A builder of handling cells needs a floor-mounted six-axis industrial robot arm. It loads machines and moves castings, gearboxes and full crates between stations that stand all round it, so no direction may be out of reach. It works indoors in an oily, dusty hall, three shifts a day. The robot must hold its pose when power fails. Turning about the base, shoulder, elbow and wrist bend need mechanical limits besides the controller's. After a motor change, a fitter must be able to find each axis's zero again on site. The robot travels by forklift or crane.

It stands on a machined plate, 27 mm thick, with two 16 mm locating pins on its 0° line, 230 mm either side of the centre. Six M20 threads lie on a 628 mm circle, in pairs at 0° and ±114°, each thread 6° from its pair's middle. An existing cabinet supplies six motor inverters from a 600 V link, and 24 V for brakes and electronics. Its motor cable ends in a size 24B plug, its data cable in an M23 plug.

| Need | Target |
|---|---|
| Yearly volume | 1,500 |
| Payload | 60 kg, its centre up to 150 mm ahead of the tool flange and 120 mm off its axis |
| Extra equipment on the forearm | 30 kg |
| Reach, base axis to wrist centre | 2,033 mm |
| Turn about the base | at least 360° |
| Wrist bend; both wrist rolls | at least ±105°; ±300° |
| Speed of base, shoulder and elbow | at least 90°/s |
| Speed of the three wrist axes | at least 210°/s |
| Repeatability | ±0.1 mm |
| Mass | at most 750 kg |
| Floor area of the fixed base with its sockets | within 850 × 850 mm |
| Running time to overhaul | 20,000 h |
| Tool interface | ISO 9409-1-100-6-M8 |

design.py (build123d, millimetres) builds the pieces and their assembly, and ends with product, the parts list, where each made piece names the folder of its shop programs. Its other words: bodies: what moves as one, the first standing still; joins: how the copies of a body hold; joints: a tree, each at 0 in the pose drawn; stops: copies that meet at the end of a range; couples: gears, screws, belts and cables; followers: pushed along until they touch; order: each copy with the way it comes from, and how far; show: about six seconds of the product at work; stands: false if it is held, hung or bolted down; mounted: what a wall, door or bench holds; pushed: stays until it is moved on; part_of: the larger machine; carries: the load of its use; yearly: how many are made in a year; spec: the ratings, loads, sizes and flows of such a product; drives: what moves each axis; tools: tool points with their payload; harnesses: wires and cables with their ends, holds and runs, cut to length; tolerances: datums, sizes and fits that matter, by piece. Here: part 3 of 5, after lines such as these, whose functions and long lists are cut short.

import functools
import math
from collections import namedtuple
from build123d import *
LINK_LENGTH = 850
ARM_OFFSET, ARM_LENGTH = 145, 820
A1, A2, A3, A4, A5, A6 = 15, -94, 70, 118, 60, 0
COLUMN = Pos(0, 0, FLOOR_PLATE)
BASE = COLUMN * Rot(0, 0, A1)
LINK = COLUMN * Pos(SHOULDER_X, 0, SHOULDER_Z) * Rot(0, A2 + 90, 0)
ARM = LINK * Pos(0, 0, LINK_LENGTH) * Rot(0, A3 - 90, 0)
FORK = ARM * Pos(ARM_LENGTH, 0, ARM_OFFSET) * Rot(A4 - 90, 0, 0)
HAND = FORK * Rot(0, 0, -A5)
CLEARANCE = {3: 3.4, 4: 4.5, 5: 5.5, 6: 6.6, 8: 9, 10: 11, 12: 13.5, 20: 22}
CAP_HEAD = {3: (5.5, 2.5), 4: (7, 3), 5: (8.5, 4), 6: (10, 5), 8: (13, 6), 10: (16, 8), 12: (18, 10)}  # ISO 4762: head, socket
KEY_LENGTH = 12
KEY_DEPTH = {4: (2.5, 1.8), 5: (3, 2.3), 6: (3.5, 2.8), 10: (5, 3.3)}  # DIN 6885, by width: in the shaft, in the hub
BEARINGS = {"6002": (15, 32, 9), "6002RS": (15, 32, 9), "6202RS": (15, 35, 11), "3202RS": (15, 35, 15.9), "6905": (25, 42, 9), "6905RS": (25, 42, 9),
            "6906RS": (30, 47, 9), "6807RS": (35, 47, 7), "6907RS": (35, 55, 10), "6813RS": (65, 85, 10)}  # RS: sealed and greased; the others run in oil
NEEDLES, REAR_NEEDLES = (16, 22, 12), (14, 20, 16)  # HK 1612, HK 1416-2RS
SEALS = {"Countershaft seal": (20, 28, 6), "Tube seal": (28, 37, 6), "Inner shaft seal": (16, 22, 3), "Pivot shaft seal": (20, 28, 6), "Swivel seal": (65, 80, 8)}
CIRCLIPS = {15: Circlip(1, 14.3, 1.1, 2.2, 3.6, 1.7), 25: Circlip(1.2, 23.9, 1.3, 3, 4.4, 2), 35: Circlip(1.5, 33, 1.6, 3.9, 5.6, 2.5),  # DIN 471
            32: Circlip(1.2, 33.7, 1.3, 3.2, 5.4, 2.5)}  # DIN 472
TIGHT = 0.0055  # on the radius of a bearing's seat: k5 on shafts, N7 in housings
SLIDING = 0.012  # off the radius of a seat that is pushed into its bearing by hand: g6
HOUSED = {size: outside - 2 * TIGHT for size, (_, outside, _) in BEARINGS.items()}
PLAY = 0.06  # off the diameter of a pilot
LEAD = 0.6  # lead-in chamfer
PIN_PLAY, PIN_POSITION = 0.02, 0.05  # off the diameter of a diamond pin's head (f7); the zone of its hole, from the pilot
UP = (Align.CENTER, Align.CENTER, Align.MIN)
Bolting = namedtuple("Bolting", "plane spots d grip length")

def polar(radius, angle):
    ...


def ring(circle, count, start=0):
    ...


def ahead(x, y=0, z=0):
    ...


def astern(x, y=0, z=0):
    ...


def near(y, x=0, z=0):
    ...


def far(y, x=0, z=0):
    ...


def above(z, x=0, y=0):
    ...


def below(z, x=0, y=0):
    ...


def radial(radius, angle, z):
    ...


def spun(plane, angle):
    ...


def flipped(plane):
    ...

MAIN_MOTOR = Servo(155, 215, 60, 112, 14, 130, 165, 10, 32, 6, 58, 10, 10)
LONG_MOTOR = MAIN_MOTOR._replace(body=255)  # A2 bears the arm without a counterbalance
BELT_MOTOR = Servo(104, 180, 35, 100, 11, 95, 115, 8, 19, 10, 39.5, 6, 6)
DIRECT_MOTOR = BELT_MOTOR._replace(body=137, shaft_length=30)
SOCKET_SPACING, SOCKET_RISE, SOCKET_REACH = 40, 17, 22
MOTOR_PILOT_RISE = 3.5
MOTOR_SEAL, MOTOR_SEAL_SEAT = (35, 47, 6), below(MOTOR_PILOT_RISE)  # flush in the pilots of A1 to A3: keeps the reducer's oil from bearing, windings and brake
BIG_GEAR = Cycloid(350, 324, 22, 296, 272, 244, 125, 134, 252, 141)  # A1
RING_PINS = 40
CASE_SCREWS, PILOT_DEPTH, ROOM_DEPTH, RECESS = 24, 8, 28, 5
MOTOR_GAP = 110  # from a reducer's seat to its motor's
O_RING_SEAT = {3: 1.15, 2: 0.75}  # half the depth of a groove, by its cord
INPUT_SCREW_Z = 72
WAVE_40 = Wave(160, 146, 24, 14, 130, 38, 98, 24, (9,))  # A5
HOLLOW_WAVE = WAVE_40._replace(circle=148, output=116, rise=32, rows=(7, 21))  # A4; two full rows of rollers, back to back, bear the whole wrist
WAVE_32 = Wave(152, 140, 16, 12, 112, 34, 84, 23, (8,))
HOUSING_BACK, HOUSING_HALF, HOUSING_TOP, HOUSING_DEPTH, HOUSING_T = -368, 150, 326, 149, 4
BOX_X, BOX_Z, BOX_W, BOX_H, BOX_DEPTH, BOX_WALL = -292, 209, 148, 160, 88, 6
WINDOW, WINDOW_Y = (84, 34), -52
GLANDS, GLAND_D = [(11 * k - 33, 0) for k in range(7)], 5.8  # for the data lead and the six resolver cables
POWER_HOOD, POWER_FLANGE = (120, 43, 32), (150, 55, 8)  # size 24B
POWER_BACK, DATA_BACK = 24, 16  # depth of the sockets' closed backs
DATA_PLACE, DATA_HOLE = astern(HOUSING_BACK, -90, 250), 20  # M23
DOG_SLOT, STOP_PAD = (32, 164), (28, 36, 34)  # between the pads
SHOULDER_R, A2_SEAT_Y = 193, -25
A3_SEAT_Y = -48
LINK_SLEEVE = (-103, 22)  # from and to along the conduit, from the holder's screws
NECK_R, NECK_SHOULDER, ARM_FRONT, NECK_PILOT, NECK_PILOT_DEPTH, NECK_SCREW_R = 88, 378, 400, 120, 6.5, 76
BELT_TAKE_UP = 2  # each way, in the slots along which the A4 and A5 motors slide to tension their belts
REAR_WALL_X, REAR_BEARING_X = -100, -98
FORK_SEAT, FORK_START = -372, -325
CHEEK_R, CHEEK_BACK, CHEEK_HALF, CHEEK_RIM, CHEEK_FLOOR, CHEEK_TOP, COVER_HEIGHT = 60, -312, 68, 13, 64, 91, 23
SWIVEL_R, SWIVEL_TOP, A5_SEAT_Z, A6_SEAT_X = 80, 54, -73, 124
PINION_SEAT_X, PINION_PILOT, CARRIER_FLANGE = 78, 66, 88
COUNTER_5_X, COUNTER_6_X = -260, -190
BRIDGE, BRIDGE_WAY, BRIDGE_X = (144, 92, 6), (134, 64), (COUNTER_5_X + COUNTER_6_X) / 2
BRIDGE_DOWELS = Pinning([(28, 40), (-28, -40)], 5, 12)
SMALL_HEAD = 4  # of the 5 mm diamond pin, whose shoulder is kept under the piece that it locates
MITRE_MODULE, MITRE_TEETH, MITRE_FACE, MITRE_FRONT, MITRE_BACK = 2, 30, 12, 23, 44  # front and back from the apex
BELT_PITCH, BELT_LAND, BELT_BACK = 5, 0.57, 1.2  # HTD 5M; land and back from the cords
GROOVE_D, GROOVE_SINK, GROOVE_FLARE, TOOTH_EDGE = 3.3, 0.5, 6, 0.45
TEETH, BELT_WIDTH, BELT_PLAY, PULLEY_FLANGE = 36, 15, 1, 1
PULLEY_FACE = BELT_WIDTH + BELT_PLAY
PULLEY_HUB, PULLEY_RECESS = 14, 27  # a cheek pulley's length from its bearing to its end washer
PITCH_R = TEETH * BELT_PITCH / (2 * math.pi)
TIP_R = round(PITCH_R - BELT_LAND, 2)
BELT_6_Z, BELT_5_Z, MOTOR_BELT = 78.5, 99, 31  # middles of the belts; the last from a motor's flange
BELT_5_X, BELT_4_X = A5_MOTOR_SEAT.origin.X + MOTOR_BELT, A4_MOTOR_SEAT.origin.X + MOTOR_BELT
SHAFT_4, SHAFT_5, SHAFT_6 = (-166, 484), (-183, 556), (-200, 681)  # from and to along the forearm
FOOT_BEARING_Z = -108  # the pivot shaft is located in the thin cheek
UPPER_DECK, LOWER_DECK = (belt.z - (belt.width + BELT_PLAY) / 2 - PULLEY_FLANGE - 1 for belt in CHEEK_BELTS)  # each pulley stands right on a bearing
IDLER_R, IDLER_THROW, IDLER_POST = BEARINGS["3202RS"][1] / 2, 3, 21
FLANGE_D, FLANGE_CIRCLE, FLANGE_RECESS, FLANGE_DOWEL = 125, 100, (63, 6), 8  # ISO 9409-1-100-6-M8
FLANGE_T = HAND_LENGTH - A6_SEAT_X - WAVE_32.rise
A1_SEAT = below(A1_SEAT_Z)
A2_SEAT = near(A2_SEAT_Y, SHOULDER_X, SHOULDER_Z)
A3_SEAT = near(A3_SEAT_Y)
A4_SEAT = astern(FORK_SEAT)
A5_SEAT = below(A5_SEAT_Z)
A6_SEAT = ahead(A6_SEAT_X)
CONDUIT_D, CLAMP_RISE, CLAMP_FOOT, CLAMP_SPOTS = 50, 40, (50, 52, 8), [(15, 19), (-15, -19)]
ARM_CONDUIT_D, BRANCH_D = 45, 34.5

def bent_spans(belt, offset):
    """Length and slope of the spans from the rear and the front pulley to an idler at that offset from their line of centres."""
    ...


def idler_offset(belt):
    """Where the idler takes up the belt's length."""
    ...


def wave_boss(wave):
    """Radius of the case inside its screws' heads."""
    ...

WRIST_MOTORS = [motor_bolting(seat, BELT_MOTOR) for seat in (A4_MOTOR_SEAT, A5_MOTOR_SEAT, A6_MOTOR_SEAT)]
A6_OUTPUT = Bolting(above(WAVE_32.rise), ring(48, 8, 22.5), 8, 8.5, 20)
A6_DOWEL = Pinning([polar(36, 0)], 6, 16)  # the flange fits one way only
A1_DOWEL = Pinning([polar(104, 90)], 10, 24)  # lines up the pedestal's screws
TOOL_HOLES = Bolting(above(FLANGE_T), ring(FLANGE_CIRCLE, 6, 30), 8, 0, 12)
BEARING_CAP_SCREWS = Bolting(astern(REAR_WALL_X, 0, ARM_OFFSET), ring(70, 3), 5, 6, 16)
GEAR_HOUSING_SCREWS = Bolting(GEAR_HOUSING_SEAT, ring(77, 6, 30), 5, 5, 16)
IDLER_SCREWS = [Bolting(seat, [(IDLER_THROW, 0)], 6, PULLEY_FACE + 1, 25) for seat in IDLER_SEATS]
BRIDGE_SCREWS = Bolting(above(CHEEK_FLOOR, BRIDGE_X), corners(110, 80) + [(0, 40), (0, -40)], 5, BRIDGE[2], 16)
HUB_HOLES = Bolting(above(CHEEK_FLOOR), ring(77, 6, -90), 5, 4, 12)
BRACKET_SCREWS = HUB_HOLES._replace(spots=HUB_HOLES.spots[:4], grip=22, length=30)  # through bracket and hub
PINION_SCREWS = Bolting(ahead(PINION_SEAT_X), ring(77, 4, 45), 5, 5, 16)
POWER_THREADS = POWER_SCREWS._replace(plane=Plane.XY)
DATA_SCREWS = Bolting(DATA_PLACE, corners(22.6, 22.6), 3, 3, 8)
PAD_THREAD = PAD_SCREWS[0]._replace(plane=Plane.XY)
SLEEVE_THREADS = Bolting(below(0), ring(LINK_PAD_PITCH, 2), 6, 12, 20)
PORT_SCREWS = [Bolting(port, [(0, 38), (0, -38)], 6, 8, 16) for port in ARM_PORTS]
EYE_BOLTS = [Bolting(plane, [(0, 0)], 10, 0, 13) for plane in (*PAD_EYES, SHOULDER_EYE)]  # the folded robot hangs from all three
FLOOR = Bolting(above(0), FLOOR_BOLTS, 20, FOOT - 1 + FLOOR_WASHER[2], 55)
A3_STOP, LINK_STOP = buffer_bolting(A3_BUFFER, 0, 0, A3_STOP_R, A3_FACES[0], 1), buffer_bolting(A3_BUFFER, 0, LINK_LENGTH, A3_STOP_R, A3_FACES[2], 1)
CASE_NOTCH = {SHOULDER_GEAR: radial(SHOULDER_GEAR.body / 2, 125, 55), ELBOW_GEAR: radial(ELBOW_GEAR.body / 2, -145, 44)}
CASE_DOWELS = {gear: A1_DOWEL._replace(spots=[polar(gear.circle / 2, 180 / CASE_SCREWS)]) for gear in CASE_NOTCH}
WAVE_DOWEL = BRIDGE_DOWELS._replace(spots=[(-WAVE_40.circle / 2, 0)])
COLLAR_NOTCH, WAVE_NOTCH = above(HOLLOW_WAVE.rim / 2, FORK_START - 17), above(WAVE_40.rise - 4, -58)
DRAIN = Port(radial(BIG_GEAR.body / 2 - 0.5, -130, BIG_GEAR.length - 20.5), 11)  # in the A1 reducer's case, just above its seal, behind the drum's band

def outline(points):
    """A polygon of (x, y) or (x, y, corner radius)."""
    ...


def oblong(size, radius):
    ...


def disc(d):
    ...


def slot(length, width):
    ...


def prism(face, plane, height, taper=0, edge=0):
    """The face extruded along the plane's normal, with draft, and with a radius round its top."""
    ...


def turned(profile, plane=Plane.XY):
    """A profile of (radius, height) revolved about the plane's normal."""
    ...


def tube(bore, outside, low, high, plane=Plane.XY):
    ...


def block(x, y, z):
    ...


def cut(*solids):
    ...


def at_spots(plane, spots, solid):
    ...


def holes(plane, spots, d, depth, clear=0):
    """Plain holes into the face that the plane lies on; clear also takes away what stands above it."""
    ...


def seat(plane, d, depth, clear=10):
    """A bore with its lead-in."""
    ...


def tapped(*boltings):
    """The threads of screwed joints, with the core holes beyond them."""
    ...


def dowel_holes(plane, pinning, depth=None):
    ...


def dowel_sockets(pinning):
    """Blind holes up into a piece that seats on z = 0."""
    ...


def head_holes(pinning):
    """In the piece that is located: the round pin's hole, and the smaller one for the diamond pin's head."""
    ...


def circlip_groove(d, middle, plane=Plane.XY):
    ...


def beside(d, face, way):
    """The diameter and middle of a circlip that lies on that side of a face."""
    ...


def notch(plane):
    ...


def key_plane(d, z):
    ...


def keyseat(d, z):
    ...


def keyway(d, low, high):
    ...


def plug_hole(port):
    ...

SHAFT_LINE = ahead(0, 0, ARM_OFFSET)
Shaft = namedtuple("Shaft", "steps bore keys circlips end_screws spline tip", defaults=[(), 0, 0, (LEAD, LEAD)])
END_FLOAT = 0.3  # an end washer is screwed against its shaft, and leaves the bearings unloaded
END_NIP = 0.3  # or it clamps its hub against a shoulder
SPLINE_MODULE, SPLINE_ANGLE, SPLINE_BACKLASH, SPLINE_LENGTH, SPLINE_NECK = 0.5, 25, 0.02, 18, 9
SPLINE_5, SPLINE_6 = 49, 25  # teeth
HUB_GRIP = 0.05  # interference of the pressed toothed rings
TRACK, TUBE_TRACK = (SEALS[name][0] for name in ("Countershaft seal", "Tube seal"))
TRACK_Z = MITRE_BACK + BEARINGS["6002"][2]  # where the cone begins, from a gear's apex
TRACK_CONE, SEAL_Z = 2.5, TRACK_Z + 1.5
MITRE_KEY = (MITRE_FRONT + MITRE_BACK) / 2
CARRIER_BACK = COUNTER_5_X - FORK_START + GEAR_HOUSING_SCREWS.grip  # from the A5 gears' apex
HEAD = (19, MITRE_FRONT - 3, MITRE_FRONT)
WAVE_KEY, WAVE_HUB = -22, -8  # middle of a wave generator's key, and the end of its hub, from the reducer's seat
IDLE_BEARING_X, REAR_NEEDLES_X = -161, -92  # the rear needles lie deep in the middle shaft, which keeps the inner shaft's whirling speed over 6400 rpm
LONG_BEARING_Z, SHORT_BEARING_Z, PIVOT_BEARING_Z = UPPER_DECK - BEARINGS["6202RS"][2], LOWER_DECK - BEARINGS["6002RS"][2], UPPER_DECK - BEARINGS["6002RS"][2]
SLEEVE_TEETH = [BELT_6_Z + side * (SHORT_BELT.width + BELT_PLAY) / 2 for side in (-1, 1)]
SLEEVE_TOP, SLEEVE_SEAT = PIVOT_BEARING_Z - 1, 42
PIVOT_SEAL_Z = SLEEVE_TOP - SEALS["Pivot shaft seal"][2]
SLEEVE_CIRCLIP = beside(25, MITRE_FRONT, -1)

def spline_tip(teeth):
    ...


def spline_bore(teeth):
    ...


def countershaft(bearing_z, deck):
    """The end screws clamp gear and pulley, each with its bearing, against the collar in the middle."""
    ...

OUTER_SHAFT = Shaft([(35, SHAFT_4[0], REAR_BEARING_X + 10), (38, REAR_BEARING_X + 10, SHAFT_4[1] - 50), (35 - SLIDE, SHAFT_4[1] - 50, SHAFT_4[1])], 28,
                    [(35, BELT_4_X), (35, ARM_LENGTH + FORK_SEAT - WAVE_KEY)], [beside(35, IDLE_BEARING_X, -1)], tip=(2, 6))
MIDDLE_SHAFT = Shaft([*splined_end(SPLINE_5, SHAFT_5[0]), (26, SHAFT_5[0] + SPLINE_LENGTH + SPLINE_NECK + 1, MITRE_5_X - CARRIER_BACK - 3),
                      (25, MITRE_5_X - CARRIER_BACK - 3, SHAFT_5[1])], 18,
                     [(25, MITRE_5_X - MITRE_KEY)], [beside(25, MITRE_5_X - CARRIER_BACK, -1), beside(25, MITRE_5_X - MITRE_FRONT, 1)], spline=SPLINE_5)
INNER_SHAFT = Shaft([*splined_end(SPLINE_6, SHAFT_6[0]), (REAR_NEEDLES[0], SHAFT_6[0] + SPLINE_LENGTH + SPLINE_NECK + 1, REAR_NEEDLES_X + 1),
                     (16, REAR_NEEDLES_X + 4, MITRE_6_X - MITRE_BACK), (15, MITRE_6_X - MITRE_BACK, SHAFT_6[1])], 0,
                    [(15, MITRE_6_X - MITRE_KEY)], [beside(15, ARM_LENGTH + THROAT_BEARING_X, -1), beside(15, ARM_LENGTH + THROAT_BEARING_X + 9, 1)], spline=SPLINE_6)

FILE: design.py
COUNTERSHAFT_5, COUNTERSHAFT_6 = countershaft(LONG_BEARING_Z, UPPER_DECK), countershaft(SHORT_BEARING_Z, LOWER_DECK)
PINION_SHAFT = Shaft([HEAD, (15, MITRE_FRONT, A6_SEAT_X + WAVE_HUB + END_FLOAT)], 0, [(15, MITRE_KEY), (15, A6_SEAT_X + WAVE_KEY)],
                     [beside(15, PINION_SEAT_X + 5, 1), beside(15, A6_SEAT_X + 2 - WAVE_32.depth, -1)], 1)
PIVOT_SHOULDER = A5_SEAT_Z + WAVE_40.depth - 2
PIVOT_SHAFT = Shaft([(15, FOOT_BEARING_Z + END_NIP, PIVOT_SHOULDER), (17, PIVOT_SHOULDER, PIVOT_SEAL_Z - 4), (TRACK, PIVOT_SEAL_Z, PIVOT_BEARING_Z),
                     (15, PIVOT_BEARING_Z, COUNTERSHAFT_5.steps[-1][2])], 0, [(15, A5_SEAT_Z - WAVE_KEY), COUNTERSHAFT_5.keys[1]], end_screws=2)
END_WASHER, PINION_WASHER = (6.4, 25, 2), (6.4, 18, 2)
# The middle shaft's end bores, by diameter and depth; the rear needles slip in freely up to their seat
NOSE_BORES, TAIL_DEPTH = [(NEEDLES[1], NEEDLES[2] + 1 + SEALS["Inner shaft seal"][2])], REAR_NEEDLES_X - SHAFT_5[0]
TAIL_BORES = [(REAR_NEEDLES[1] + 0.3, TAIL_DEPTH - REAR_NEEDLES[2] - 2), (REAR_NEEDLES[1], TAIL_DEPTH)]
SEATS = (15, 25, 30, 35)  # these diameters carry bearings and hubs
TRACKS = (REAR_NEEDLES[0], TRACK, TUBE_TRACK, spline_tip(SPLINE_5), spline_tip(SPLINE_6))  # needles, lips and splined hubs run on these


def shaft_profile(shaft):
    points = list(dict.fromkeys((d / 2 + TIGHT * (d in SEATS), z) for d, low, high in shaft.steps for z in (low, high)))
    (first, low), (last, high), lead = points[0], points[-1], 1.2 if shaft.spline else LEAD
    return [(first - lead, low), (first, low + lead), *points[1:-1], (last, high - shaft.tip[1]), (last - shaft.tip[0], high)]


def shaft_ends(shaft):
    return [above(shaft.steps[-1][2]), below(shaft.steps[0][1])]


def end_boltings(shaft):
    return [Bolting(end, [(0, 0)], 6, END_WASHER[2], 12) for end in shaft_ends(shaft)[:shaft.end_screws]]


def spline_section(teeth, hub=False):
    """The corners of a splined shaft's section, or of its hub's bore."""
    pitch, angle = SPLINE_MODULE * teeth / 2, math.radians(SPLINE_ANGLE)
    thickness = math.pi * SPLINE_MODULE / 2 - (0 if hub else SPLINE_BACKLASH)
    radii = (spline_bore(teeth) / 2 + 0.05, pitch, (spline_tip(teeth) + SPLINE_BACKLASH) / 2) if hub else (pitch - 1.25 * SPLINE_MODULE, pitch, spline_tip(teeth) / 2 + 0.05)

    def half_tooth(radius):
        there = math.acos(min(pitch * math.cos(angle) / radius, 1))
        return math.degrees(thickness / 2 / pitch + math.tan(angle) - angle - math.tan(there) + there)

    return [polar(r, 360 * k / teeth + side * half_tooth(r)) for k in range(teeth) for side in (-1, 1) for r in radii[::-side]]

def shaft_piece(shaft):
    profile = shaft_profile(shaft)
    low, high = profile[0][1], profile[-1][1]
    with BuildPart() as piece:
        add(turned([(shaft.bore / 2, low), *profile, (shaft.bore / 2, high)]))
        cut(*[keyseat(*key) for key in shaft.keys], *[circlip_groove(*clip) for clip in shaft.circlips], *tapped(*end_boltings(shaft)))
        if shaft.spline:
            gap = prism(outline(spline_section(shaft.spline)[3:9]), above(low - 1), SPLINE_LENGTH + 2)
            cut(*[Rot(0, 0, 360 * k / shaft.spline) * gap for k in range(shaft.spline)])
    return piece.part


def make_outer_shaft():
    return shaft_piece(OUTER_SHAFT)


def end_bore(bores):
    """Radius and depth along a stepped bore; a cone leads into each step."""
    points = [(bores[0][0] / 2 + LEAD, 0)]
    for d, depth in bores:
        points += [(d / 2, points[-1][1] + LEAD), (d / 2, depth)]
    return points


def make_middle_shaft():
    with BuildPart() as shaft:
        add(shaft_piece(MIDDLE_SHAFT))
        for end, bores in zip(shaft_ends(MIDDLE_SHAFT), (NOSE_BORES, TAIL_BORES)):
            cut(turned([(0, 0), *[(r, -depth) for r, depth in end_bore(bores)], (0, -bores[-1][1])], end))
    return shaft.part


def make_inner_shaft():
    return shaft_piece(INNER_SHAFT)


def make_long_countershaft():
    return shaft_piece(COUNTERSHAFT_5)


def make_short_countershaft():
    return shaft_piece(COUNTERSHAFT_6)


def make_pinion_shaft():
    return shaft_piece(PINION_SHAFT)


def make_pivot_shaft():
    return shaft_piece(PIVOT_SHAFT)


def twin_seats(lower, upper, shoulder, low, high):
    """A bore that takes a bearing from each end."""
    (first, foot), (second, head) = (HOUSED[lower] / 2, low + BEARINGS[lower][2]), (HOUSED[upper] / 2, high - BEARINGS[upper][2])
    return [(first + LEAD, low), (first, low + LEAD), (first, foot), (shoulder / 2 + LEAD, foot), (shoulder / 2, foot + LEAD),
            (shoulder / 2, head), (second, head), (second, high - LEAD), (second + LEAD, high)]


# Turned pieces: the outside and the bore, each as (radius, height) from the low end up
Turning = namedtuple("Turning", "outside inside")
DRIVE_HUB_LENGTH, DRIVE_HUB_SEAT = 16, 8
OUTER_PULLEY, MIDDLE_PULLEY = (35, BELT_4_X - 11.5, BELT_4_X + 14.5), (HOUSED["6807RS"], SHAFT_5[0] + DRIVE_HUB_SEAT, IDLE_BEARING_X + 14)  # bore, from and to
FOOT_SHOULDER = FOOT_BEARING_Z + BEARINGS["6002"][2]
SPACERS = {"Pivot spacer": (15.2, 20, A5_SEAT_Z - WAVE_HUB - FOOT_SHOULDER), "Shaft spacer": (35.2, 40, REAR_BEARING_X - OUTER_PULLEY[2])}
TUBE_CONE = [(TUBE_TRACK / 2 - 0.8, TRACK_Z), (TUBE_TRACK / 2, TRACK_Z + TRACK_CONE), (TUBE_TRACK / 2, SHORT_BEARING_Z)]
SEAL_SLEEVE = Turning(TUBE_CONE, [(12.5, TRACK_Z), (12.5, SHORT_BEARING_Z - 0.3), (12.8, SHORT_BEARING_Z)])  # lies in its seal before the middle shaft is pressed through it
PIVOT_SLEEVE = Turning([(12.5 - LEAD, 19.5), (12.5 + TIGHT, 19.5 + LEAD), (12.5 + TIGHT, TRACK_Z), *TUBE_CONE, (15 - LEAD, SHORT_BEARING_Z), (15 + TIGHT, SHORT_BEARING_Z + LEAD),
                        (15 + TIGHT, LOWER_DECK), (17, LOWER_DECK), (17, LOWER_DECK + 0.7), (23, LOWER_DECK + 0.7), (23, SLEEVE_TEETH[0]),
                        ((SLEEVE_SEAT + HUB_GRIP) / 2, SLEEVE_TEETH[0]), ((SLEEVE_SEAT + HUB_GRIP) / 2, SLEEVE_TOP - LEAD), (SLEEVE_SEAT / 2 - LEAD, SLEEVE_TOP)],
                       [(9, 19.5), (9, PIVOT_SEAL_Z - 5), (11, PIVOT_SEAL_Z - 2), (11, PIVOT_SEAL_Z), (14, PIVOT_SEAL_Z), (14, SLEEVE_TOP - LEAD), (14 + LEAD, SLEEVE_TOP)])
COUPLING_LENGTH, COUPLING_SEAT = 38, DIRECT_MOTOR.shaft_length - DIRECT_MOTOR.shoulder + 1  # warmed to 120 C, it slips onto the motor's keyed shaft
COUPLING = Turning([(15, 0), (16, 1), (16, COUPLING_LENGTH - 1), (15, COUPLING_LENGTH)],
                   [(9.5 + LEAD, 0), (9.5 - TIGHT, LEAD), (9.5 - TIGHT, COUPLING_SEAT), (spline_bore(SPLINE_6) / 2, COUPLING_SEAT), (spline_bore(SPLINE_6) / 2, COUPLING_LENGTH - 1),
                    (spline_bore(SPLINE_6) / 2 + 1, COUPLING_LENGTH)])
KEYWAY_END, KEYWAY_RELIEF = ahead(16, 0, COUPLING_SEAT - 3.7), 6.5  # the keyway runs out in a cross hole
DRIVE_HUB = Turning([(25.5, 0), (25.5, DRIVE_HUB_SEAT), ((MIDDLE_PULLEY[0] + HUB_GRIP) / 2, DRIVE_HUB_SEAT), ((MIDDLE_PULLEY[0] + HUB_GRIP) / 2, DRIVE_HUB_LENGTH - LEAD),
                     (MIDDLE_PULLEY[0] / 2 - LEAD, DRIVE_HUB_LENGTH)],
                    [(spline_bore(SPLINE_5) / 2, 0), (spline_bore(SPLINE_5) / 2, DRIVE_HUB_LENGTH - 1), (spline_bore(SPLINE_5) / 2 + 1, DRIVE_HUB_LENGTH)])
BEARING_CAP = Turning([(27.4, 0), (27.4, 4), (41, 4), (41, 8)], [(24.5, 0), (24.5, 8)])  # its spigot clamps the outer ring, and its flange stands off the wall
ECCENTRIC = [(9.5, 0), (9.5, 1), (7.5 + TIGHT, 1), (7.5 + TIGHT, PULLEY_FACE + 0.7), (7.2, PULLEY_FACE + 1)]
SPANNER_HOLE = ([(-4.7, 0)], 3, 5)
BRACKET_FOOT = CHEEK_FLOOR + HUB_HOLES.grip
BRACKET_PLATE, BRACKET_BOSS, BRACKET_BACK, BRACKET_LEGS = 3, 40, -24, -8  # the plate and the wall under it end at those x
HUB_SPIGOT = [((PINION_PILOT - PLAY) / 2, BRACKET_FOOT), ((PINION_PILOT - PLAY) / 2, LOWER_DECK - 0.3), (PINION_PILOT / 2 - 0.3, LOWER_DECK)]  # centres the bracket
PIVOT_HUB = Turning([(31.5, 34.5), (32.5 - SLIDING, 35.5), (32.5 - SLIDING, CHEEK_FLOOR), (CARRIER_FLANGE / 2, CHEEK_FLOOR), (CARRIER_FLANGE / 2, BRACKET_FOOT), *HUB_SPIGOT],
                    [(29.5, 34.5), (29.5, MITRE_BACK), *twin_seats("6905", "6906RS", SEALS["Tube seal"][1], MITRE_BACK, LOWER_DECK)])
GEAR_HOUSING = Turning([(PINION_PILOT / 2 - 1, MITRE_BACK), ((PINION_PILOT - PLAY) / 2, MITRE_BACK + 1), ((PINION_PILOT - PLAY) / 2, COUNTER_5_X - FORK_START),
                        (CARRIER_FLANGE / 2, COUNTER_5_X - FORK_START), (CARRIER_FLANGE / 2, CARRIER_BACK)],
                       twin_seats("6905", "6905RS", SEALS["Tube seal"][1], MITRE_BACK, CARRIER_BACK))
PINION_HOUSING = Turning([(22, 44), (22, 62), (PINION_PILOT / 2 - 2, 66), ((PINION_PILOT - PLAY) / 2, 68), ((PINION_PILOT - PLAY) / 2, PINION_SEAT_X),
                          (CARRIER_FLANGE / 2, PINION_SEAT_X), (CARRIER_FLANGE / 2, 83)],
                         twin_seats("6002", "6002", 28, 44, 83))
TOOL_FLANGE = Turning([(FLANGE_D / 2 - 1, -2.5), (FLANGE_D / 2, -1.5), (FLANGE_D / 2, FLANGE_T - 1.5), (FLANGE_D / 2 - 1.5, FLANGE_T)],
                      [(WAVE_32.output / 2 + LEAD, -2.5), (WAVE_32.output / 2, LEAD - 2.5), (WAVE_32.output / 2, 0), (12.5, 0), (12.5, FLANGE_T - FLANGE_RECESS[1]),
                       (FLANGE_RECESS[0] / 2, FLANGE_T - FLANGE_RECESS[1]), (FLANGE_RECESS[0] / 2, FLANGE_T - LEAD), (FLANGE_RECESS[0] / 2 + LEAD, FLANGE_T)])


def turning(piece):
    return turned(piece.outside + piece.inside[::-1])


def make_pivot_sleeve():
    with BuildPart() as sleeve:
        add(turning(PIVOT_SLEEVE))
        cut(keyseat(25, MITRE_KEY), circlip_groove(*SLEEVE_CIRCLIP))
    return sleeve.part


def make_seal_sleeve():
    with BuildPart() as sleeve:
        add(turning(SEAL_SLEEVE))
    return sleeve.part


def bracket_outline():
    with BuildSketch() as shape:
        Circle(CARRIER_FLANGE / 2)
        split(bisect_by=Plane.YZ.offset(BRACKET_BACK))
        fillet(shape.vertices().group_by(Axis.X)[0], 6)
    return shape.face()


def make_pivot_bracket():
    """Reaches over the A6 pulley, between the two belts, and takes the A5 belt's pull straight into the fork."""
    under, top = UPPER_DECK - BRACKET_PLATE, above(UPPER_DECK)
    with BuildPart() as bracket:
        add(prism(bracket_outline(), above(BRACKET_FOOT), UPPER_DECK - BRACKET_FOOT))
        cut(tube(0, PINION_PILOT, BRACKET_FOOT, under), block((BRACKET_BACK, BRACKET_LEGS), (-50, 50), (BRACKET_FOOT, under)))
        add(tube(0, BRACKET_BOSS, PIVOT_BEARING_Z, under))
        cut(seat(top, HOUSED["6002RS"], 10), *holes(top, BRACKET_SCREWS.spots, CLEARANCE[BRACKET_SCREWS.d], UPPER_DECK - BRACKET_FOOT))
        cut(*holes(BRACKET_SCREWS.plane.offset(BRACKET_SCREWS.grip), BRACKET_SCREWS.spots, 9, 0, 5))
    return bracket.part


def make_coupling():
    """Shrunk onto the A6 motor's shaft, over its key."""
    with BuildPart() as sleeve:
        add(turning(COUPLING))
        cut(keyway(DIRECT_MOTOR.shaft, 0, KEYWAY_END.origin.Z), tube(0, KEYWAY_RELIEF, -10, 0, KEYWAY_END))
        cut(prism(outline(spline_section(SPLINE_6, hub=True)), Plane.XY, COUPLING_LENGTH))
    return sleeve.part


def make_drive_hub():
    with BuildPart() as hub:
        add(turning(DRIVE_HUB))
        cut(prism(outline(spline_section(SPLINE_5, hub=True)), Plane.XY, DRIVE_HUB_LENGTH))
    return hub.part


def make_spacer(name):
    return make_washer(*SPACERS[name])


def make_idler_eccentric():
    top = above(ECCENTRIC[-1][1])
    with BuildPart() as eccentric:
        add(turned([(0, 0), *ECCENTRIC, (0, top.origin.Z)]))
        cut(*holes(top, IDLER_SCREWS[0].spots, CLEARANCE[6], top.origin.Z), *holes(top, *SPANNER_HOLE))
    return eccentric.part


def bearing_carrier(piece, bolting):
    top = above(max(piece.outside)[1])
    with BuildPart() as carrier:
        add(turning(piece))
        cut(*holes(top, bolting.spots, CLEARANCE[bolting.d], bolting.grip))
    return carrier.part


def make_pivot_hub():
    return bearing_carrier(PIVOT_HUB, HUB_HOLES)


def make_gear_housing():
    return bearing_carrier(GEAR_HOUSING, GEAR_HOUSING_SCREWS)


def make_bearing_cap():
    return bearing_carrier(BEARING_CAP, BEARING_CAP_SCREWS)


def make_pinion_housing():
    return bearing_carrier(PINION_HOUSING, PINION_SCREWS)


BRIDGE_BORES = [(x - BRIDGE_X, 0) for x in (COUNTER_5_X, COUNTER_6_X)]
BRIDGE_BOSS, BRIDGE_TOP = (COUNTER_6_X - COUNTER_5_X + 48, 48), CHEEK_FLOOR + BRIDGE[2]
BRIDGE_TOWER = 46  # carries the long countershaft's upper bearing
BRIDGE_SEATS = [(above(z, *spot), size) for z, spot, size in zip((UPPER_DECK, LOWER_DECK), BRIDGE_BORES, ("6202RS", "6002RS"))]


def make_bearing_bridge():
    with BuildPart() as bridge:
        add(prism(oblong(BRIDGE, 9), above(CHEEK_FLOOR), BRIDGE[2]))
        add(prism(slot(*BRIDGE_BOSS), above(MITRE_BACK), CHEEK_FLOOR - MITRE_BACK))
        add(prism(disc(BRIDGE_TOWER), above(BRIDGE_TOP, *BRIDGE_BORES[0]), UPPER_DECK - BRIDGE_TOP))
        for spot, (mouth, size) in zip(BRIDGE_BORES, BRIDGE_SEATS):
            cut(seat(mouth, HOUSED[size], BEARINGS[size][2]), seat(below(MITRE_BACK, *spot), HOUSED["6002"], BEARINGS["6002"][2]))
            cut(seat(below(TRACK_Z, *spot), SEALS["Countershaft seal"][1], UPPER_DECK - TRACK_Z, 1))
        cut(*holes(above(BRIDGE_TOP), BRIDGE_SCREWS.spots, CLEARANCE[5], 8),
            *[hole for pinning in head_holes(BRIDGE_DOWELS) for hole in dowel_holes(above(BRIDGE_TOP), pinning)])
    return bridge.part


def make_tool_flange():
    face = above(FLANGE_T)
    with BuildPart() as flange:
        add(turning(TOOL_FLANGE))
        cut(*holes(face, A6_OUTPUT.spots, 14, FLANGE_T - A6_OUTPUT.grip), *dowel_sockets(A6_DOWEL))
        cut(*holes(face, A6_OUTPUT.spots, CLEARANCE[A6_OUTPUT.d], FLANGE_T), *holes(face, [(FLANGE_CIRCLE / 2, 0)], FLANGE_DOWEL, 8), *tapped(TOOL_HOLES))
    return flange.part


# ---- Servo motors (bought): the flange seats on z = 0 and the shaft points up; insides ----
def motor_levels(motor):
    """Heights of the stator's two ends, and of the brake's."""
    brake = 0.2 * motor.side
    return -24, 2 + brake + 20 - motor.body, 2 + brake - motor.body, 2 - motor.body


def socket_mouths(motor):
    """Power and resolver socket; both are angled, and look toward the flange."""
    return [(x * SOCKET_SPACING / 2, motor.side / 2 + SOCKET_RISE, SOCKET_REACH + 17 - motor.body - motor.cap) for x in (1, -1)]


def make_motor_housing(motor):
    half, waist, end = motor.side / 2, polar(motor.circle / 2, 45)[0] - max(motor.screw, 9), -motor.body - motor.cap
    front, back, brake_front, brake_back = motor_levels(motor)
    bore, journal = 0.41 * motor.side, motor.shaft / 2 + 1.5
    side = [(waist, -waist, 3), (half - 3, -waist), (half, 3 - waist), (half, waist - 3), (half - 3, waist)]
    ribbed = [(x * c - y * s, x * s + y * c, *r) for c, s in ((1, 0), (0, 1), (-1, 0), (0, -1)) for x, y, *r in side]
    with BuildPart() as housing:
        add(prism(oblong((motor.side, motor.side), 10), below(0), motor.flange))
        add(prism(outline(ribbed), below(0), motor.body))
        add(prism(oblong((motor.cap_side, motor.cap_side), 0.5 * motor.cap_side - 2 if motor.cap_side > 2 * waist + 20 else 36), below(-motor.body), motor.cap, edge=4))
        add(turned([(0, 0), ((motor.pilot - PLAY) / 2, 0), ((motor.pilot - PLAY) / 2, 3), (motor.pilot / 2 - LEAD, MOTOR_PILOT_RISE), (0, MOTOR_PILOT_RISE)]))
        for x, y, z in socket_mouths(motor):
            add(block((x - 12, x + 12), (motor.cap_side / 2 - 14, y), (end + 5, end + 29)))
            add(turned([(0, end + 3), (13, end + 3, 4), (13, z), (0, z)], above(0, x, y)))
        cut(turned([(0, 4), (journal + 0.5, 4), (journal + 0.5, -4), (journal + 14, -4), (journal + 14, -18), (bore, -18), (bore, back - 3),
                    (journal + 14, back - 3), (journal + 14, back - 17), (journal + 8, back - 17), (journal + 8, brake_front), (0.3 * motor.side, brake_front),
                    (0.3 * motor.side, brake_back), (26, brake_back), (26, end + 6), (0, end + 6)]))
        hole = CLEARANCE[motor.screw]
        opening = slot(hole + 2 * BELT_TAKE_UP, hole) if motor is BELT_MOTOR else disc(hole)
        cut(*at_spots(Plane.XY, ring(motor.circle, 4, 45), prism(opening, below(0), motor.flange)))
        if motor in (MAIN_MOTOR, LONG_MOTOR):
            cut(o_ring_groove(motor.pilot), tube(0, MOTOR_SEAL[1], 0, MOTOR_SEAL[2], MOTOR_SEAL_SEAT))
    return housing.part


def make_motor_stator(motor):
    front, back = motor_levels(motor)[:2]
    outer, inner = 0.41 * motor.side, 0.24 * motor.side
    with BuildPart() as stator:
        add(tube(2 * inner, 2 * outer, back + 14, front - 14))
        add(turned([(inner + 3, back, 4), (outer - 4, back, 4), (outer - 4, front, 4), (inner + 3, front, 4)]))  # windings
    return stator.part


def make_motor_rotor(motor):
    front, back = motor_levels(motor)[:2]
    r, journal, magnets, end = motor.shaft / 2, motor.shaft / 2 + 1.5, 0.24 * motor.side - 1, -motor.body - 24
    with BuildPart() as rotor:
        add(turned([(0, end), (journal, end), (journal, back - 2.9), (journal + 3, back - 2.9), (journal + 3, back + 14), (magnets, back + 14), (magnets, front - 14),
                    (journal + 3, front - 14), (journal + 3, -18.1), (journal, -18.1), (journal, motor.shoulder), (r, motor.shoulder),
                    (r, motor.shaft_length - LEAD), (r - LEAD, motor.shaft_length), (0, motor.shaft_length)]))
        add(prism(slot(motor.shaft_length - 18, motor.key), key_plane(motor.shaft, motor.shaft_length / 2 + 4), sum(KEY_DEPTH[motor.key]) - 0.3))
        cut(*tapped(rotor_bolting(motor)))
    return rotor.part


def rotor_bolting(motor):
    return Bolting(above(motor.shaft_length), [(0, 0)], motor.end_screw, 0, 2 * motor.end_screw)


def make_motor_brake(motor):
    front, back = motor_levels(motor)[2:]
    with BuildPart() as brake:
        add(tube(motor.shaft + 4, 0.6 * motor.side, back, front))
        cut(tube(0.45 * motor.side, 0.6 * motor.side, front - 8, front - 5))  # the friction disc lies here
    return brake.part


def make_motor_resolver(motor):
    with BuildPart() as resolver:
        add(tube(motor.shaft + 4, 52, -motor.body - 22, -motor.body - 4))
    return resolver.part


def make_motor_bearing(motor):
    with BuildPart() as bearing:
        add(tube(motor.shaft + 3.05, motor.shaft + 31, 0, 14))
    return bearing.part


def motor_bearing_places(motor):
    return [Pos(0, 0, -18), Pos(0, 0, motor_levels(motor)[1] - 17)]


# ---- Cycloidal reducers (bought): the case seats on z = 0, the output looks up; teeth and lobes are left off, insides ----
CRANK_ANGLES, POST_ANGLES, THROW, RACE = (90, 210, 330), (30, 150, 270), 2, 16
GALLERY = 12  # the oil collects here, between the outer main bearing and the seal


def race_top(gear):
    """Where the outer main bearing ends."""
    return gear.length - 18 - GALLERY


def pinion_d(gear):
    """Pitch diameter of the input gear: the ratio is 1 + pins x spur gear / pinion."""
    return round(gear.cranks / (1 + (gear.ratio - 1) / RING_PINS), 1)


def disc_levels(gear):
    """Low side and thickness of the two cycloid discs."""
    thickness = (race_top(gear) - 2 * RACE - 3) / 2
    return [RACE + 1, RACE + 2 + thickness], thickness


def make_gear_case(gear):
    r, top, pilot, race = gear.body / 2, gear.length - 8, (gear.pilot - PLAY) / 2, race_top(gear)
    with BuildPart() as case:
        add(turned([(r - 12, -PILOT_DEPTH), (pilot - LEAD, -PILOT_DEPTH), (pilot, LEAD - PILOT_DEPTH), (pilot, 0), (gear.rim / 2, 0), (gear.rim / 2, gear.flange - 1),
                    (gear.rim / 2 - 1, gear.flange), (r, gear.flange), (r, top - 1), (r - 1, top), (gear.output / 2 + 5, top), (gear.output / 2 + 5, race),
                    (r - 10, race), (r - 10, race - RACE), (r - 14, race - RACE), (r - 14, RACE), (r - 10, RACE), (r - 10, 0), (r - 12, 0)]))
        add(at_spots(Plane.XY, ring(gear.body - 28, RING_PINS), tube(0, 8, RACE + 1, race - RACE - 1)))
        cut(o_ring_groove(gear.pilot), *holes(above(gear.flange), ring(gear.circle, CASE_SCREWS), CLEARANCE[10], gear.flange))
        if gear in CASE_NOTCH:
            cut(notch(CASE_NOTCH[gear]), *dowel_sockets(CASE_DOWELS[gear]))
        else:
            cut(*plug_hole(DRAIN))
    return case.part


def make_gear_carrier(gear, *boltings):
    r, out, neck = gear.body / 2 - 31, (gear.output - PLAY) / 2, race_top(gear)
    with BuildPart() as carrier:
        add(turned([(0, neck - RACE), (r, neck - RACE), (r, neck), (r + 8, neck), (r + 8, neck + GALLERY + 1), (out, neck + GALLERY + 1), (out, gear.length - LEAD),
                    (out - LEAD, gear.length), (0, gear.length)]))
        add(turned([(16, -4.5), (r + 8, -4.5), (r + 8, 0), (r, 0), (r, RACE), (16, RACE)]))
        add(at_spots(Plane.XY, [polar(gear.cranks / 2 + 6, a) for a in POST_ANGLES], tube(0, 44, RACE, neck - RACE)))
        cut(*holes(above(neck - 6), [polar(gear.cranks / 2, a) for a in CRANK_ANGLES], 30, gear.length))
        cut(*tapped(*boltings))
        if gear is BIG_GEAR:
            cut(*dowel_holes(above(gear.length), A1_DOWEL))
    return carrier.part


def make_gear_crank(gear):
    levels, thickness = disc_levels(gear)
    with BuildPart() as crank:
        add(tube(0, 30, -8, race_top(gear) - 6))
        add(tube(0, gear.cranks - pinion_d(gear) - 1, -22, -8))  # spur gear
        add([tube(0, 44, z, z + thickness, above(0, way * THROW)) for z, way in zip(levels, (1, -1))])
    return crank.part


def make_gear_disc(gear):
    thickness = disc_levels(gear)[1]
    with BuildPart() as cycloid:
        add(tube(40, gear.body - 37 - 2 * THROW, 0, thickness))
        cut(*holes(above(thickness), [polar(gear.cranks / 2, a) for a in CRANK_ANGLES], 44, thickness),
            *holes(above(thickness), [polar(gear.cranks / 2 + 6, a) for a in POST_ANGLES], 46 + 2 * THROW, thickness))
    return cycloid.part


def make_gear_bearing(gear):
    inner, outer = gear.body / 2 - 30.95, gear.body / 2 - 10
    with BuildPart() as bearing:
        add(tube(2 * inner, 2 * outer, 0.05, RACE - 0.05))
        cut(tube(2 * inner + 12, 2 * outer - 12, 0, 3), tube(2 * inner + 12, 2 * outer - 12, RACE - 3, RACE))
    return bearing.part


def make_gear_seal(gear):
    r, z = (gear.output - PLAY) / 2, gear.length - 16
    with BuildPart() as seal:
        add(turned([(gear.output / 2 + 5, z), (gear.output / 2 + 5, z + 7), (r + 1, z + 7), (r - 0.6, z + 2), (r + 1.5, z + 1), (r + 2.2, z + 5), (r + 3.5, z + 5), (r + 3.5, z)]))
    return seal.part


def make_input_gear(gear):
    """In the motor's frame."""
    low, end, top, r = MAIN_MOTOR.shoulder, MAIN_MOTOR.shaft_length + 1, MOTOR_GAP - 6, pinion_d(gear) / 2
    with BuildPart() as pinion:
        add(turned([(16 + LEAD, low), (25, low), (25, end + 8), (r, end + 19), (r, top - 1), (r - 1, top), (9, top),
                    (9, INPUT_SCREW_Z), (5.5, INPUT_SCREW_Z), (5.5, end), (16, end), (16, low + LEAD)]))
        cut(keyway(MAIN_MOTOR.shaft, low, end))
    return pinion.part


def o_ring_groove(pilot, cord=3, plane=Plane.XY):
    depth = 2 * O_RING_SEAT[cord]
    return tube(pilot + 0.7 * cord, pilot + 3.3 * cord, -depth, depth, plane)


def make_o_ring(pilot, cord=3):
    with BuildPart() as seal:
        Torus(pilot / 2 + cord, cord / 2)
    return seal.part


# ---- Strain wave reducers (bought): the case seats on z = 0, the output looks up; teeth are left off, insides ----
def roller_path(wave, size, z=0):
    r = wave.output / 2 + 0.2
    return turned([(r - size, z), (r, z - size), (r + size, z), (r, z + size)])


def make_wave_case(wave):
    r, spline, out = (wave.body - PLAY) / 2, 0.39 * wave.body, wave.output / 2 + 0.4
    with BuildPart() as case:
        add(turned([(24, -wave.depth), (r - LEAD, -wave.depth), (r, LEAD - wave.depth), (r, 0), (wave.rim / 2, 0), (wave.rim / 2, wave.flange - LEAD),
                    (wave.rim / 2 - LEAD, wave.flange), (wave_boss(wave), wave.flange), (wave_boss(wave), wave.rise - 4), (out, wave.rise - 4), (out, 0),
                    (spline + 3, -1), (spline + 3, 21 - wave.depth), (spline + 0.4, 21 - wave.depth), (spline + 0.4, 4 - wave.depth), (24, 4 - wave.depth)]))
        cut(*[roller_path(wave, 6, z) for z in wave.rows], *holes(above(wave.flange), ring(wave.circle, wave.screws, 180 / wave.screws), CLEARANCE[5], wave.flange))
        if wave is WAVE_40:
            cut(notch(WAVE_NOTCH), *dowel_sockets(WAVE_DOWEL._replace(d=SMALL_HEAD)))
        if wave is not HOLLOW_WAVE:
            cut(o_ring_groove(wave.body, 2))
    return case.part


def make_wave_output(wave, bolting, dowels, o_ring=0):
    """The bearing's inner ring with the flexspline."""
    spline, out = 0.39 * wave.body, (wave.output - PLAY) / 2
    bore = 10 if wave is WAVE_32 else 24
    with BuildPart() as output:
        add(turned([(bore, wave.rise), (out - LEAD, wave.rise), (out, wave.rise - LEAD), (out, 1), (bore + 10, 1), (bore + 10, -2), (spline, -2),
                    (spline, 5 - wave.depth), (spline - 1.2, 5 - wave.depth), (spline - 1.2, -3.2), (bore, -3.2)]))
        cut(*[roller_path(wave, 6.05, z) for z in wave.rows], *tapped(bolting), *dowel_holes(bolting.plane, dowels))
        if o_ring:
            cut(o_ring_groove(o_ring, 2, bolting.plane))
    return output.part


def make_wave_rollers(wave):
    with BuildPart() as rollers:
        add(roller_path(wave, 6))
    return rollers.part


def make_wave_generator(wave, bore):
    cam, low = 0.39 * wave.body - 1.6, 2 - wave.depth
    with BuildPart() as generator:
        add(turned([(bore / 2, low), (23.95, low), (23.95, low + 4), (cam, low + 4), (cam, low + 18), (23.95, low + 18), (23.95, WAVE_HUB), (bore / 2, WAVE_HUB)]))
        if wave is HOLLOW_WAVE:
            add([tube(bore, 47.9, low, 8), tube(bore, 54, low + 2.1, -3.3)])
        cut(keyway(bore, low, 8))
    return generator.part


# ---- Gears, belts and bearings (bought) -------------------------------------------------------
SET_SCREW = (4, 6)
SET_SCREW_SEAT = radial(7.5 + SET_SCREW[1], 90, MITRE_BACK - 5)


def make_mitre_gear(bore):
    """Mitre gear with ground, crowned teeth; the apex of its cones is the origin."""
    cone = MITRE_MODULE * MITRE_TEETH / math.sqrt(2)
    toe, base = 1 - MITRE_FACE / cone, cone * math.cos(math.radians(20))

    def place(height, across=0, scale=1):
        return scale * (cone + height) / math.sqrt(2), scale * across, scale * (cone - height) / math.sqrt(2)

    def involute(radius):
        angle = math.acos(min(base / radius, 1))
        return math.tan(angle) - angle

    def section(scale):
        heights = [k * MITRE_MODULE for k in (-1.4, -0.7, 0, 0.5, 1)]
        flank = [(h, (cone + h) * ((math.pi * MITRE_MODULE / 4 - 0.06) / cone + involute(cone) - involute(cone + h))) for h in heights]
        return Wire.make_polygon([place(h, w, scale) for h, w in flank] + [place(h, -w, scale) for h, w in flank[::-1]])

    heel_root, toe_root = (place(-1.25 * MITRE_MODULE, 0, scale)[::2] for scale in (1.02, toe - 0.02))
    tooth = Solid.make_loft([section(toe), section(1)], ruled=True)
    with BuildPart() as gear:
        add(turned([(bore / 2, MITRE_FRONT), (toe_root[0] - 1, MITRE_FRONT), toe_root, heel_root, (26, 35), (20, 35), (20, MITRE_BACK - 1),
                    (bore / 2 + 2.6, MITRE_BACK - 1), (bore / 2 + 2.6, MITRE_BACK), (bore / 2, MITRE_BACK)], spun(Plane.XY, 6)))
        add([Rot(0, 0, 360 * k / MITRE_TEETH) * tooth for k in range(MITRE_TEETH)])
        cut(tube(61.4, 70, 20, 40, spun(Plane.XY, 6)), keyway(bore, 20, MITRE_BACK))
        if bore == 15:
            cut(tube(0, SET_SCREW[0], -7, 8, SET_SCREW_SEAT))
    return gear.part


@functools.cache
def pulley_teeth():
    """HTD 5M: round grooves with flared flanks and rounded tooth edges."""
    across, along = polar(GROOVE_D / 2, GROOVE_FLARE)
    root, mouth = (TIP_R - GROOVE_SINK - along, across), (TIP_R + 1, across + (GROOVE_SINK + along + 1) * along / across)
    with BuildSketch() as groove:
        with BuildLine():
            Polyline(root, mouth, (mouth[0], -mouth[1]), (root[0], -across))
            ThreePointArc((root[0], -across), (TIP_R - GROOVE_SINK - GROOVE_D / 2, 0), root)
        make_face()
    with BuildSketch() as teeth:
        Circle(TIP_R)
        with PolarLocations(0, TEETH):
            add(groove.face(), mode=Mode.SUBTRACT)
        fillet([corner for corner in teeth.vertices() if math.hypot(corner.X, corner.Y) > TIP_R - 0.01], TOOTH_EDGE)
    return teeth.face()


def make_plain_pulley(bore, low, high, keyed=False):
    with BuildPart() as pulley:
        add(prism(pulley_teeth(), above(low), high - low))
        cut(tube(0, bore, low, high))
        if keyed:
            cut(keyway(bore, low, high))
    return pulley.part


def make_flanged_pulley(bore, hub, hub_length, belt_width=BELT_WIDTH, recess=0):
    """The belt's middle lies on z = 0."""
    teeth = (belt_width + BELT_PLAY) / 2
    half = teeth + PULLEY_FLANGE
    with BuildPart() as pulley:
        add(make_plain_pulley(bore, -teeth, teeth))
        add([tube(bore, 2 * TIP_R + 5, z, z + PULLEY_FLANGE) for z in (teeth, -half)])
        add(tube(bore, hub, -half - hub_length, -half))
        cut(keyway(bore, -30, 30))
        if recess:
            cut(tube(0, recess, PULLEY_HUB - half - hub_length, half))
    return pulley.part


def belt_path(centres, belt, outward):
    """A line along the belt, that far outside its cords: from the straight span round the pulley at x = centres, past the idler, and round the pulley at the origin."""
    r = PITCH_R + outward
    rear, front = [math.degrees(slope) for _, slope in bent_spans(belt, idler_offset(belt))] if belt else (0, 0)
    leaving, arriving = Vector(centres, 0) + polar(r, 90 + front), Vector(polar(r, 90 - rear))
    with BuildLine() as path:
        Line((0, -r), (centres, -r))
        ThreePointArc((centres, -r), (centres + r, 0), leaving)
        if belt:
            wrap = [Vector(centres + belt.idler_x, idler_offset(belt)) + polar(IDLER_R + BELT_BACK - outward, angle - 90) for angle in (front, 0, -rear)]
            Line(leaving, wrap[0])
            leaving = ThreePointArc(*wrap) @ 1
        Line(leaving, arriving)
        ThreePointArc(arriving, (-r, 0), (0, -r))
    return path.wire()

def make_belt(centres, belt=None):
    """Round two like pulleys, one at the origin and one along x; a cheek belt also passes its idler."""
    cords, width = belt_path(centres, belt, 0), belt.width if belt else BELT_WIDTH
    count, first = round(cords.length / BELT_PITCH), cords.param_at_point((0, -PITCH_R))
    inward = math.copysign(BELT_LAND + GROOVE_SINK, (cords % first).X)
    places = [(first + k / count) % 1 for k in range(count)]
    with BuildPart() as band:
        with BuildSketch(Plane.XY.offset(-width / 2)):
            add(Face(belt_path(centres, belt, BELT_BACK)))
            add(Face(belt_path(centres, belt, -BELT_LAND)), mode=Mode.SUBTRACT)
            with Locations([cords @ t + Vector(0, 0, inward).cross(cords % t) for t in places]):
                Circle(GROOVE_D / 2 - 0.15)
        extrude(amount=width)
    return band.part


def make_bearing_ring(size, outer):
    bore, outside, width = BEARINGS[size]
    split = bore + 0.32 * (outside - bore)
    with BuildPart() as race:
        add(tube(split + 0.1, outside, 0, width) if outer else tube(bore, split, 0, width))
    return race.part


def make_needle_bearing(size):
    bore, outside, length = size
    with BuildPart() as bearing:
        add(tube(bore + 0.04, outside + 0.04, -length, 0))
    return bearing.part


def make_shaft_seal(size):
    """Its lip looks down, toward the oil."""
    bore, outside, width = size
    r, rim, wall = bore / 2, outside / 2 + 0.15, (outside - bore) / 8
    with BuildPart() as seal:
        add(turned([(rim - wall, 0), (rim - 0.3, 0), (rim, 0.5), (rim, width), (r + 0.5, width), (r - 0.2, 0.3 * width), (r + 0.3, 0.15 * width),
                    (r + wall, 0.15 * width), (r + wall + 0.3, width - wall), (rim - wall, width - wall)]))
    return seal.part


def make_circlip(d):
    """Sprung into its groove, about z = 0."""
    clip = CIRCLIPS[d]
    floor = clip.groove / 2
    eyes = [(side * clip.lug, -math.sqrt((floor + clip.lug / 2) ** 2 - clip.lug ** 2)) for side in (1, -1)]
    with BuildPart() as circlip:
        with BuildSketch():
            with Locations((0, 0.2 * clip.back)):
                Circle(floor + 0.8 * clip.back)
            Rectangle(3 * clip.lug, d, align=(Align.CENTER, Align.MAX))
            Circle(floor + clip.lug, mode=Mode.INTERSECT)
            Circle(floor, mode=Mode.SUBTRACT)
            Rectangle(clip.lug, d, align=(Align.CENTER, Align.MAX), mode=Mode.SUBTRACT)
            with Locations(eyes):
                Circle(clip.hole / 2, mode=Mode.SUBTRACT)
        extrude(amount=clip.thickness / 2, both=True)
    return circlip.part


def make_bore_circlip(d):
    clip = CIRCLIPS[d]
    floor = clip.groove / 2
    eyes = [(side * clip.lug, -math.sqrt((floor - clip.lug / 2) ** 2 - clip.lug ** 2)) for side in (1, -1)]
    with BuildPart() as circlip:
        with BuildSketch():
            Circle(floor)
            with Locations((0, -0.2 * clip.back)):
                Circle(floor - 0.8 * clip.back, mode=Mode.SUBTRACT)
            Rectangle(3 * clip.lug, d, align=(Align.CENTER, Align.MAX))
            Circle(floor, mode=Mode.INTERSECT)
            Circle(floor - clip.lug, mode=Mode.SUBTRACT)
            Rectangle(clip.lug, d, align=(Align.CENTER, Align.MAX), mode=Mode.SUBTRACT)
            with Locations(eyes):
                Circle(clip.hole / 2, mode=Mode.SUBTRACT)
        extrude(amount=clip.thickness / 2, both=True)
    return circlip.part


def make_key(width):
    with BuildPart() as feather:
        extrude(slot(KEY_LENGTH, width), width)
    return feather.part


# ---- Fasteners and fittings (bought) ----------------------------------------------------------
def hexagon(across):
    return outline(ring(across / math.cos(math.pi / 6), 6))


def shank(d, length):
    return [(0, -length), (0.42 * d, -length), (d / 2, 0.08 * d - length), (d / 2, 0)]


def make_cap_screw(d, length):
    head, socket = CAP_HEAD[d]
    with BuildPart() as screw:
        add(turned([*shank(d, length), (head / 2, 0), (head / 2, 0.9 * d), (head / 2 - 0.1 * d, d), (0, d)]))
        cut(prism(hexagon(socket), above(0.45 * d), d))
    return screw.part


def make_button_screw(d, length):
    head, socket = {5: (9.5, 3), 6: (10.5, 4)}[d]
    with BuildPart() as screw:
        add(turned([*shank(d, length), (head / 2, 0), (head / 2, 0.1 * d), (0.4 * head, 0.38 * d), (0.24 * head, 0.55 * d), (0, 0.55 * d)]))
        cut(prism(hexagon(socket), above(0.2 * d), d))
    return screw.part


def make_floor_bolt():
    with BuildPart() as bolt:
        add(prism(hexagon(30), Plane.XY, 12.5) & turned([(0, 0), (18, 0), (18, 10.5), (14.5, 12.5), (0, 12.5)]))
        add(turned([*shank(FLOOR.d, FLOOR.length), (0, 0)]))
    return bolt.part


def make_washer(bore, outside, thickness):
    with BuildPart() as washer:
        add(tube(bore, outside, 0, thickness))
    return washer.part


def make_dowel(pinning, puller=0):
    with BuildPart() as pin:
        Cylinder(pinning.d / 2 + TIGHT, pinning.length, align=UP)  # m6
        chamfer(pin.edges().filter_by(GeomType.CIRCLE), 0.5)
        if puller:
            cut(tube(0, puller, pinning.length - 8, pinning.length))
    return pin.part


def make_diamond_pin(pinning, puller=0, head=0):
    """Clocks a piece that a pilot or a round pin centres. Its shank is pressed in; its head is relieved along x, and bears on two narrow lands."""
    half, r = pinning.length / 2, ((head or pinning.d) - PIN_PLAY) / 2
    with BuildPart() as pin:
        add(turned([(0, half), (r, half), (r, pinning.length - 2), (r - LEAD, pinning.length), (0, pinning.length)]))
        with BuildSketch():
            Polygon((0.8 * r, 0), (0, 1.3 * r), (-0.8 * r, 0), (0, -1.3 * r), align=None)
        extrude(amount=pinning.length, mode=Mode.INTERSECT)
        Cylinder(pinning.d / 2 + TIGHT, half, align=UP)  # m6
        chamfer(pin.edges().sort_by(Axis.Z)[0], 0.5)
        if puller:
            cut(tube(0, puller, 0, 6))
    return pin.part


def make_oil_plug():
    with BuildPart() as plug:
        add(turned([*shank(10, 8), (7, 0), (7, 2.5), (6.5, 3), (0, 3)]))
        cut(prism(hexagon(5), above(-2), 6))
    return plug.part


def make_gauge_cartridge(size):
    """The notched face lies at z = 0."""
    r, low, cap, top = size.thread / 2, size.tip + 1, size.hexagon / 2 - 0.5, size.seat + size.thread + 2
    with BuildPart() as cartridge:
        add(turned([(0, size.tip), (1, low - 0.4), (1, low), (r - 0.4, low), (r, low + 0.4), (r, size.seat), (cap, size.seat), (cap, top, 1), (0, top)]))
        add(prism(hexagon(size.hexagon), above(size.seat), 4))
    return cartridge.part


def make_set_screw():
    with BuildPart() as screw:
        add(turned([*shank(*SET_SCREW), (0, 0)]))
        cut(prism(hexagon(2), below(0), 2.3))
    return screw.part


def make_eye_bolt():
    with BuildPart() as eye:
        add(turned([*shank(EYE_BOLTS[0].d, EYE_BOLTS[0].length), (10, 0), (10, 3), (6, 6), (0, 6)]))
        with Locations(Pos(0, 0, 18) * Rot(90, 0, 0)):
            Torus(14, 3.8)
    return eye.part


def make_buffer(size):
    with BuildPart() as buffer:
        add(turned([*shank(size.stud, A3_STOP.length), (size.d / 2, 0), (size.d / 2, size.length, 3), (0, size.length)]))
    return buffer.part


def make_stop_pad():
    """Its back lies on z = 0."""
    width, length, height = STOP_PAD
    with BuildPart() as pad:
        add(prism(oblong((width, length), 4), near(height / 2, 0, -length / 2), height))
        cut(*tapped(PAD_THREAD))
    return pad.part


def make_cable_entry():
    """One of two like halves, which close round each cable and its screen and then shut the resolver box's window."""
    with BuildPart() as entry:
        add(prism(oblong([size + 8 for size in WINDOW], 16), below(-HOUSING_T), 4))
        add(prism(oblong([size + 0.6 for size in WINDOW], 12.3), above(-HOUSING_T), HOUSING_T + BOX_WALL + 2, edge=1.5))
        cut(*holes(above(10), GLANDS, GLAND_D, 20))
        split(bisect_by=Plane.XZ)
    return entry.part


def make_sealing_cap(bore):
    r = bore / 2 + 0.15  # its rubber skin, 0.75 thick, is squeezed by a fifth
    with BuildPart() as cap:
        add(turned([(r - 2, -5), (r - 0.6, -5), (r, -4), (r, 0), (0, 0), (0, -1.5), (r - 2, -1.5)]))
    return cap.part


def make_conduit_clamp(bore):
    """The conduit runs along y."""
    with BuildPart() as clamp:
        extrude(oblong(CLAMP_FOOT, 6), CLAMP_FOOT[2])
        add(block((3 - bore / 2, bore / 2 - 3), (-11, 11), (0, CLAMP_RISE)))
        add(tube(0, bore + 12, -12, 12, near(0, 0, CLAMP_RISE)))
        cut(tube(0, bore, -13, 13, near(0, 0, CLAMP_RISE)), *holes(above(CLAMP_FOOT[2]), CLAMP_SPOTS, CLEARANCE[6], CLAMP_FOOT[2]))
    return clamp.part


def make_link_clamp(side):
    """One half. The conduit runs along y; the sleeve leads it through the beam's window."""
    bore, (mouth, end) = ARM_CONDUIT_D / 2, LINK_SLEEVE
    with BuildPart() as clamp:
        extrude(oblong((CLAMP_FOOT[0], 2 * end - 4), 6), CLAMP_RISE)
        add(turned([(0, mouth), (bore + 6, mouth, 2), (bore + 6, end), (0, end)], far(0, 0, CLAMP_RISE)))
        cut(turned([(0, mouth), (bore + 3, mouth), (bore, mouth + 10), (bore, end), (0, end)], far(0, 0, CLAMP_RISE)), *tapped(SLEEVE_THREADS))
        split(bisect_by=Plane.YZ, keep=side)
    return clamp.part


def make_conduit_flange():
    """One of two like halves, each under one screw."""
    with BuildPart() as fitting:
        add(prism(slot(94, 62), spun(Plane.XY, 90), PORT_SCREWS[0].grip))
        add(turned([(0, 0), (ARM_CONDUIT_D / 2 + 7, 0), (ARM_CONDUIT_D / 2 + 7, 24, 2), (0, 24)]))
        cut(tube(0, ARM_CONDUIT_D, 0, 24), *holes(above(8), PORT_SCREWS[0].spots, CLEARANCE[6], 8))
        split(bisect_by=Plane.XZ)
    return fitting.part


def make_power_socket():
    """Its flange lies behind the wall, under z = 0."""
    with BuildPart() as socket:
        extrude(oblong(POWER_HOOD, 4), POWER_HOOD[2])
        add(prism(oblong(POWER_FLANGE, 4), below(0), POWER_FLANGE[2]))
        add(prism(oblong((110, 34), 3), below(0), POWER_BACK))  # the contacts' potted back shell
        cut(prism(oblong((112, 35), 2), below(POWER_HOOD[2]), 11), *tapped(POWER_THREADS))
    return socket.part


def make_data_socket():
    with BuildPart() as socket:
        extrude(oblong((30, 30), 3), DATA_SCREWS.grip)
        add([tube(0, 23, 0, 24), tube(0, DATA_HOLE, -DATA_BACK, 0)])
        cut(tube(0, 18, 12, 24), *holes(above(3), DATA_SCREWS.spots, CLEARANCE[3], 3))
    return socket.part


# ---- Where everything stands ------------------------------------------------------------------
def at(frame, *planes):
    return [frame * plane.location for plane in planes]


def up(height):
    return Pos(0, 0, height)


def twist(angle):
    return Rot(0, 0, angle)


def heads(frame, *boltings):
    return [frame * b.plane.location * Pos(*spot, b.grip) for b in boltings for spot in b.spots]


def placed(piece, *places):
    return [place * piece for place in places]


def each(places, *offsets):
    return [place * offset for place in places for offset in offsets]


CASES = [*at(COLUMN, A1_SEAT, A2_SEAT), *at(ARM, A3_SEAT)]
CARRIERS = [*at(BASE, A1_SEAT), *at(LINK, near(A2_SEAT_Y), spun(near(A3_SEAT_Y, 0, LINK_LENGTH), 180))]
ROTORS = [*each(CASES, up(-MOTOR_GAP)), *at(ARM, *[flipped(b.plane) for b in WRIST_MOTORS])]
MOTORS = [rotor * twist(angle) for rotor, angle in zip(ROTORS, (180, 90, 90, 90, 180, 270))]  # turned for their sockets
MOTOR_SIZES = [MAIN_MOTOR, LONG_MOTOR, MAIN_MOTOR, BELT_MOTOR, BELT_MOTOR, DIRECT_MOTOR]
MOTOR_PULLEYS = each(ROTORS[3:5], up(MOTOR_BELT))
SHAFTS = ARM * SHAFT_LINE.location
NECK = SHAFTS * up(ARM_FRONT)
COUNTER_5, COUNTER_6 = (FORK * Pos(x, 0, 0) * twist(-360 / TEETH) for x in (COUNTER_5_X, COUNTER_6_X))  # teeth meet gaps
PINION_AXIS = HAND * ahead(0).location
PINION_TURNED = PINION_AXIS * twist(180 / MITRE_TEETH)
WAVE_CASES = [*at(FORK, A4_SEAT), *at(HAND, A5_SEAT, A6_SEAT)]
WAVE_OUTPUTS = [*at(ARM, astern(ARM_LENGTH + FORK_SEAT, 0, ARM_OFFSET)), *at(FORK, A5_SEAT), *at(HAND, spun(A6_SEAT, A6))]
FLANGE = WAVE_OUTPUTS[2] * up(WAVE_32.rise)
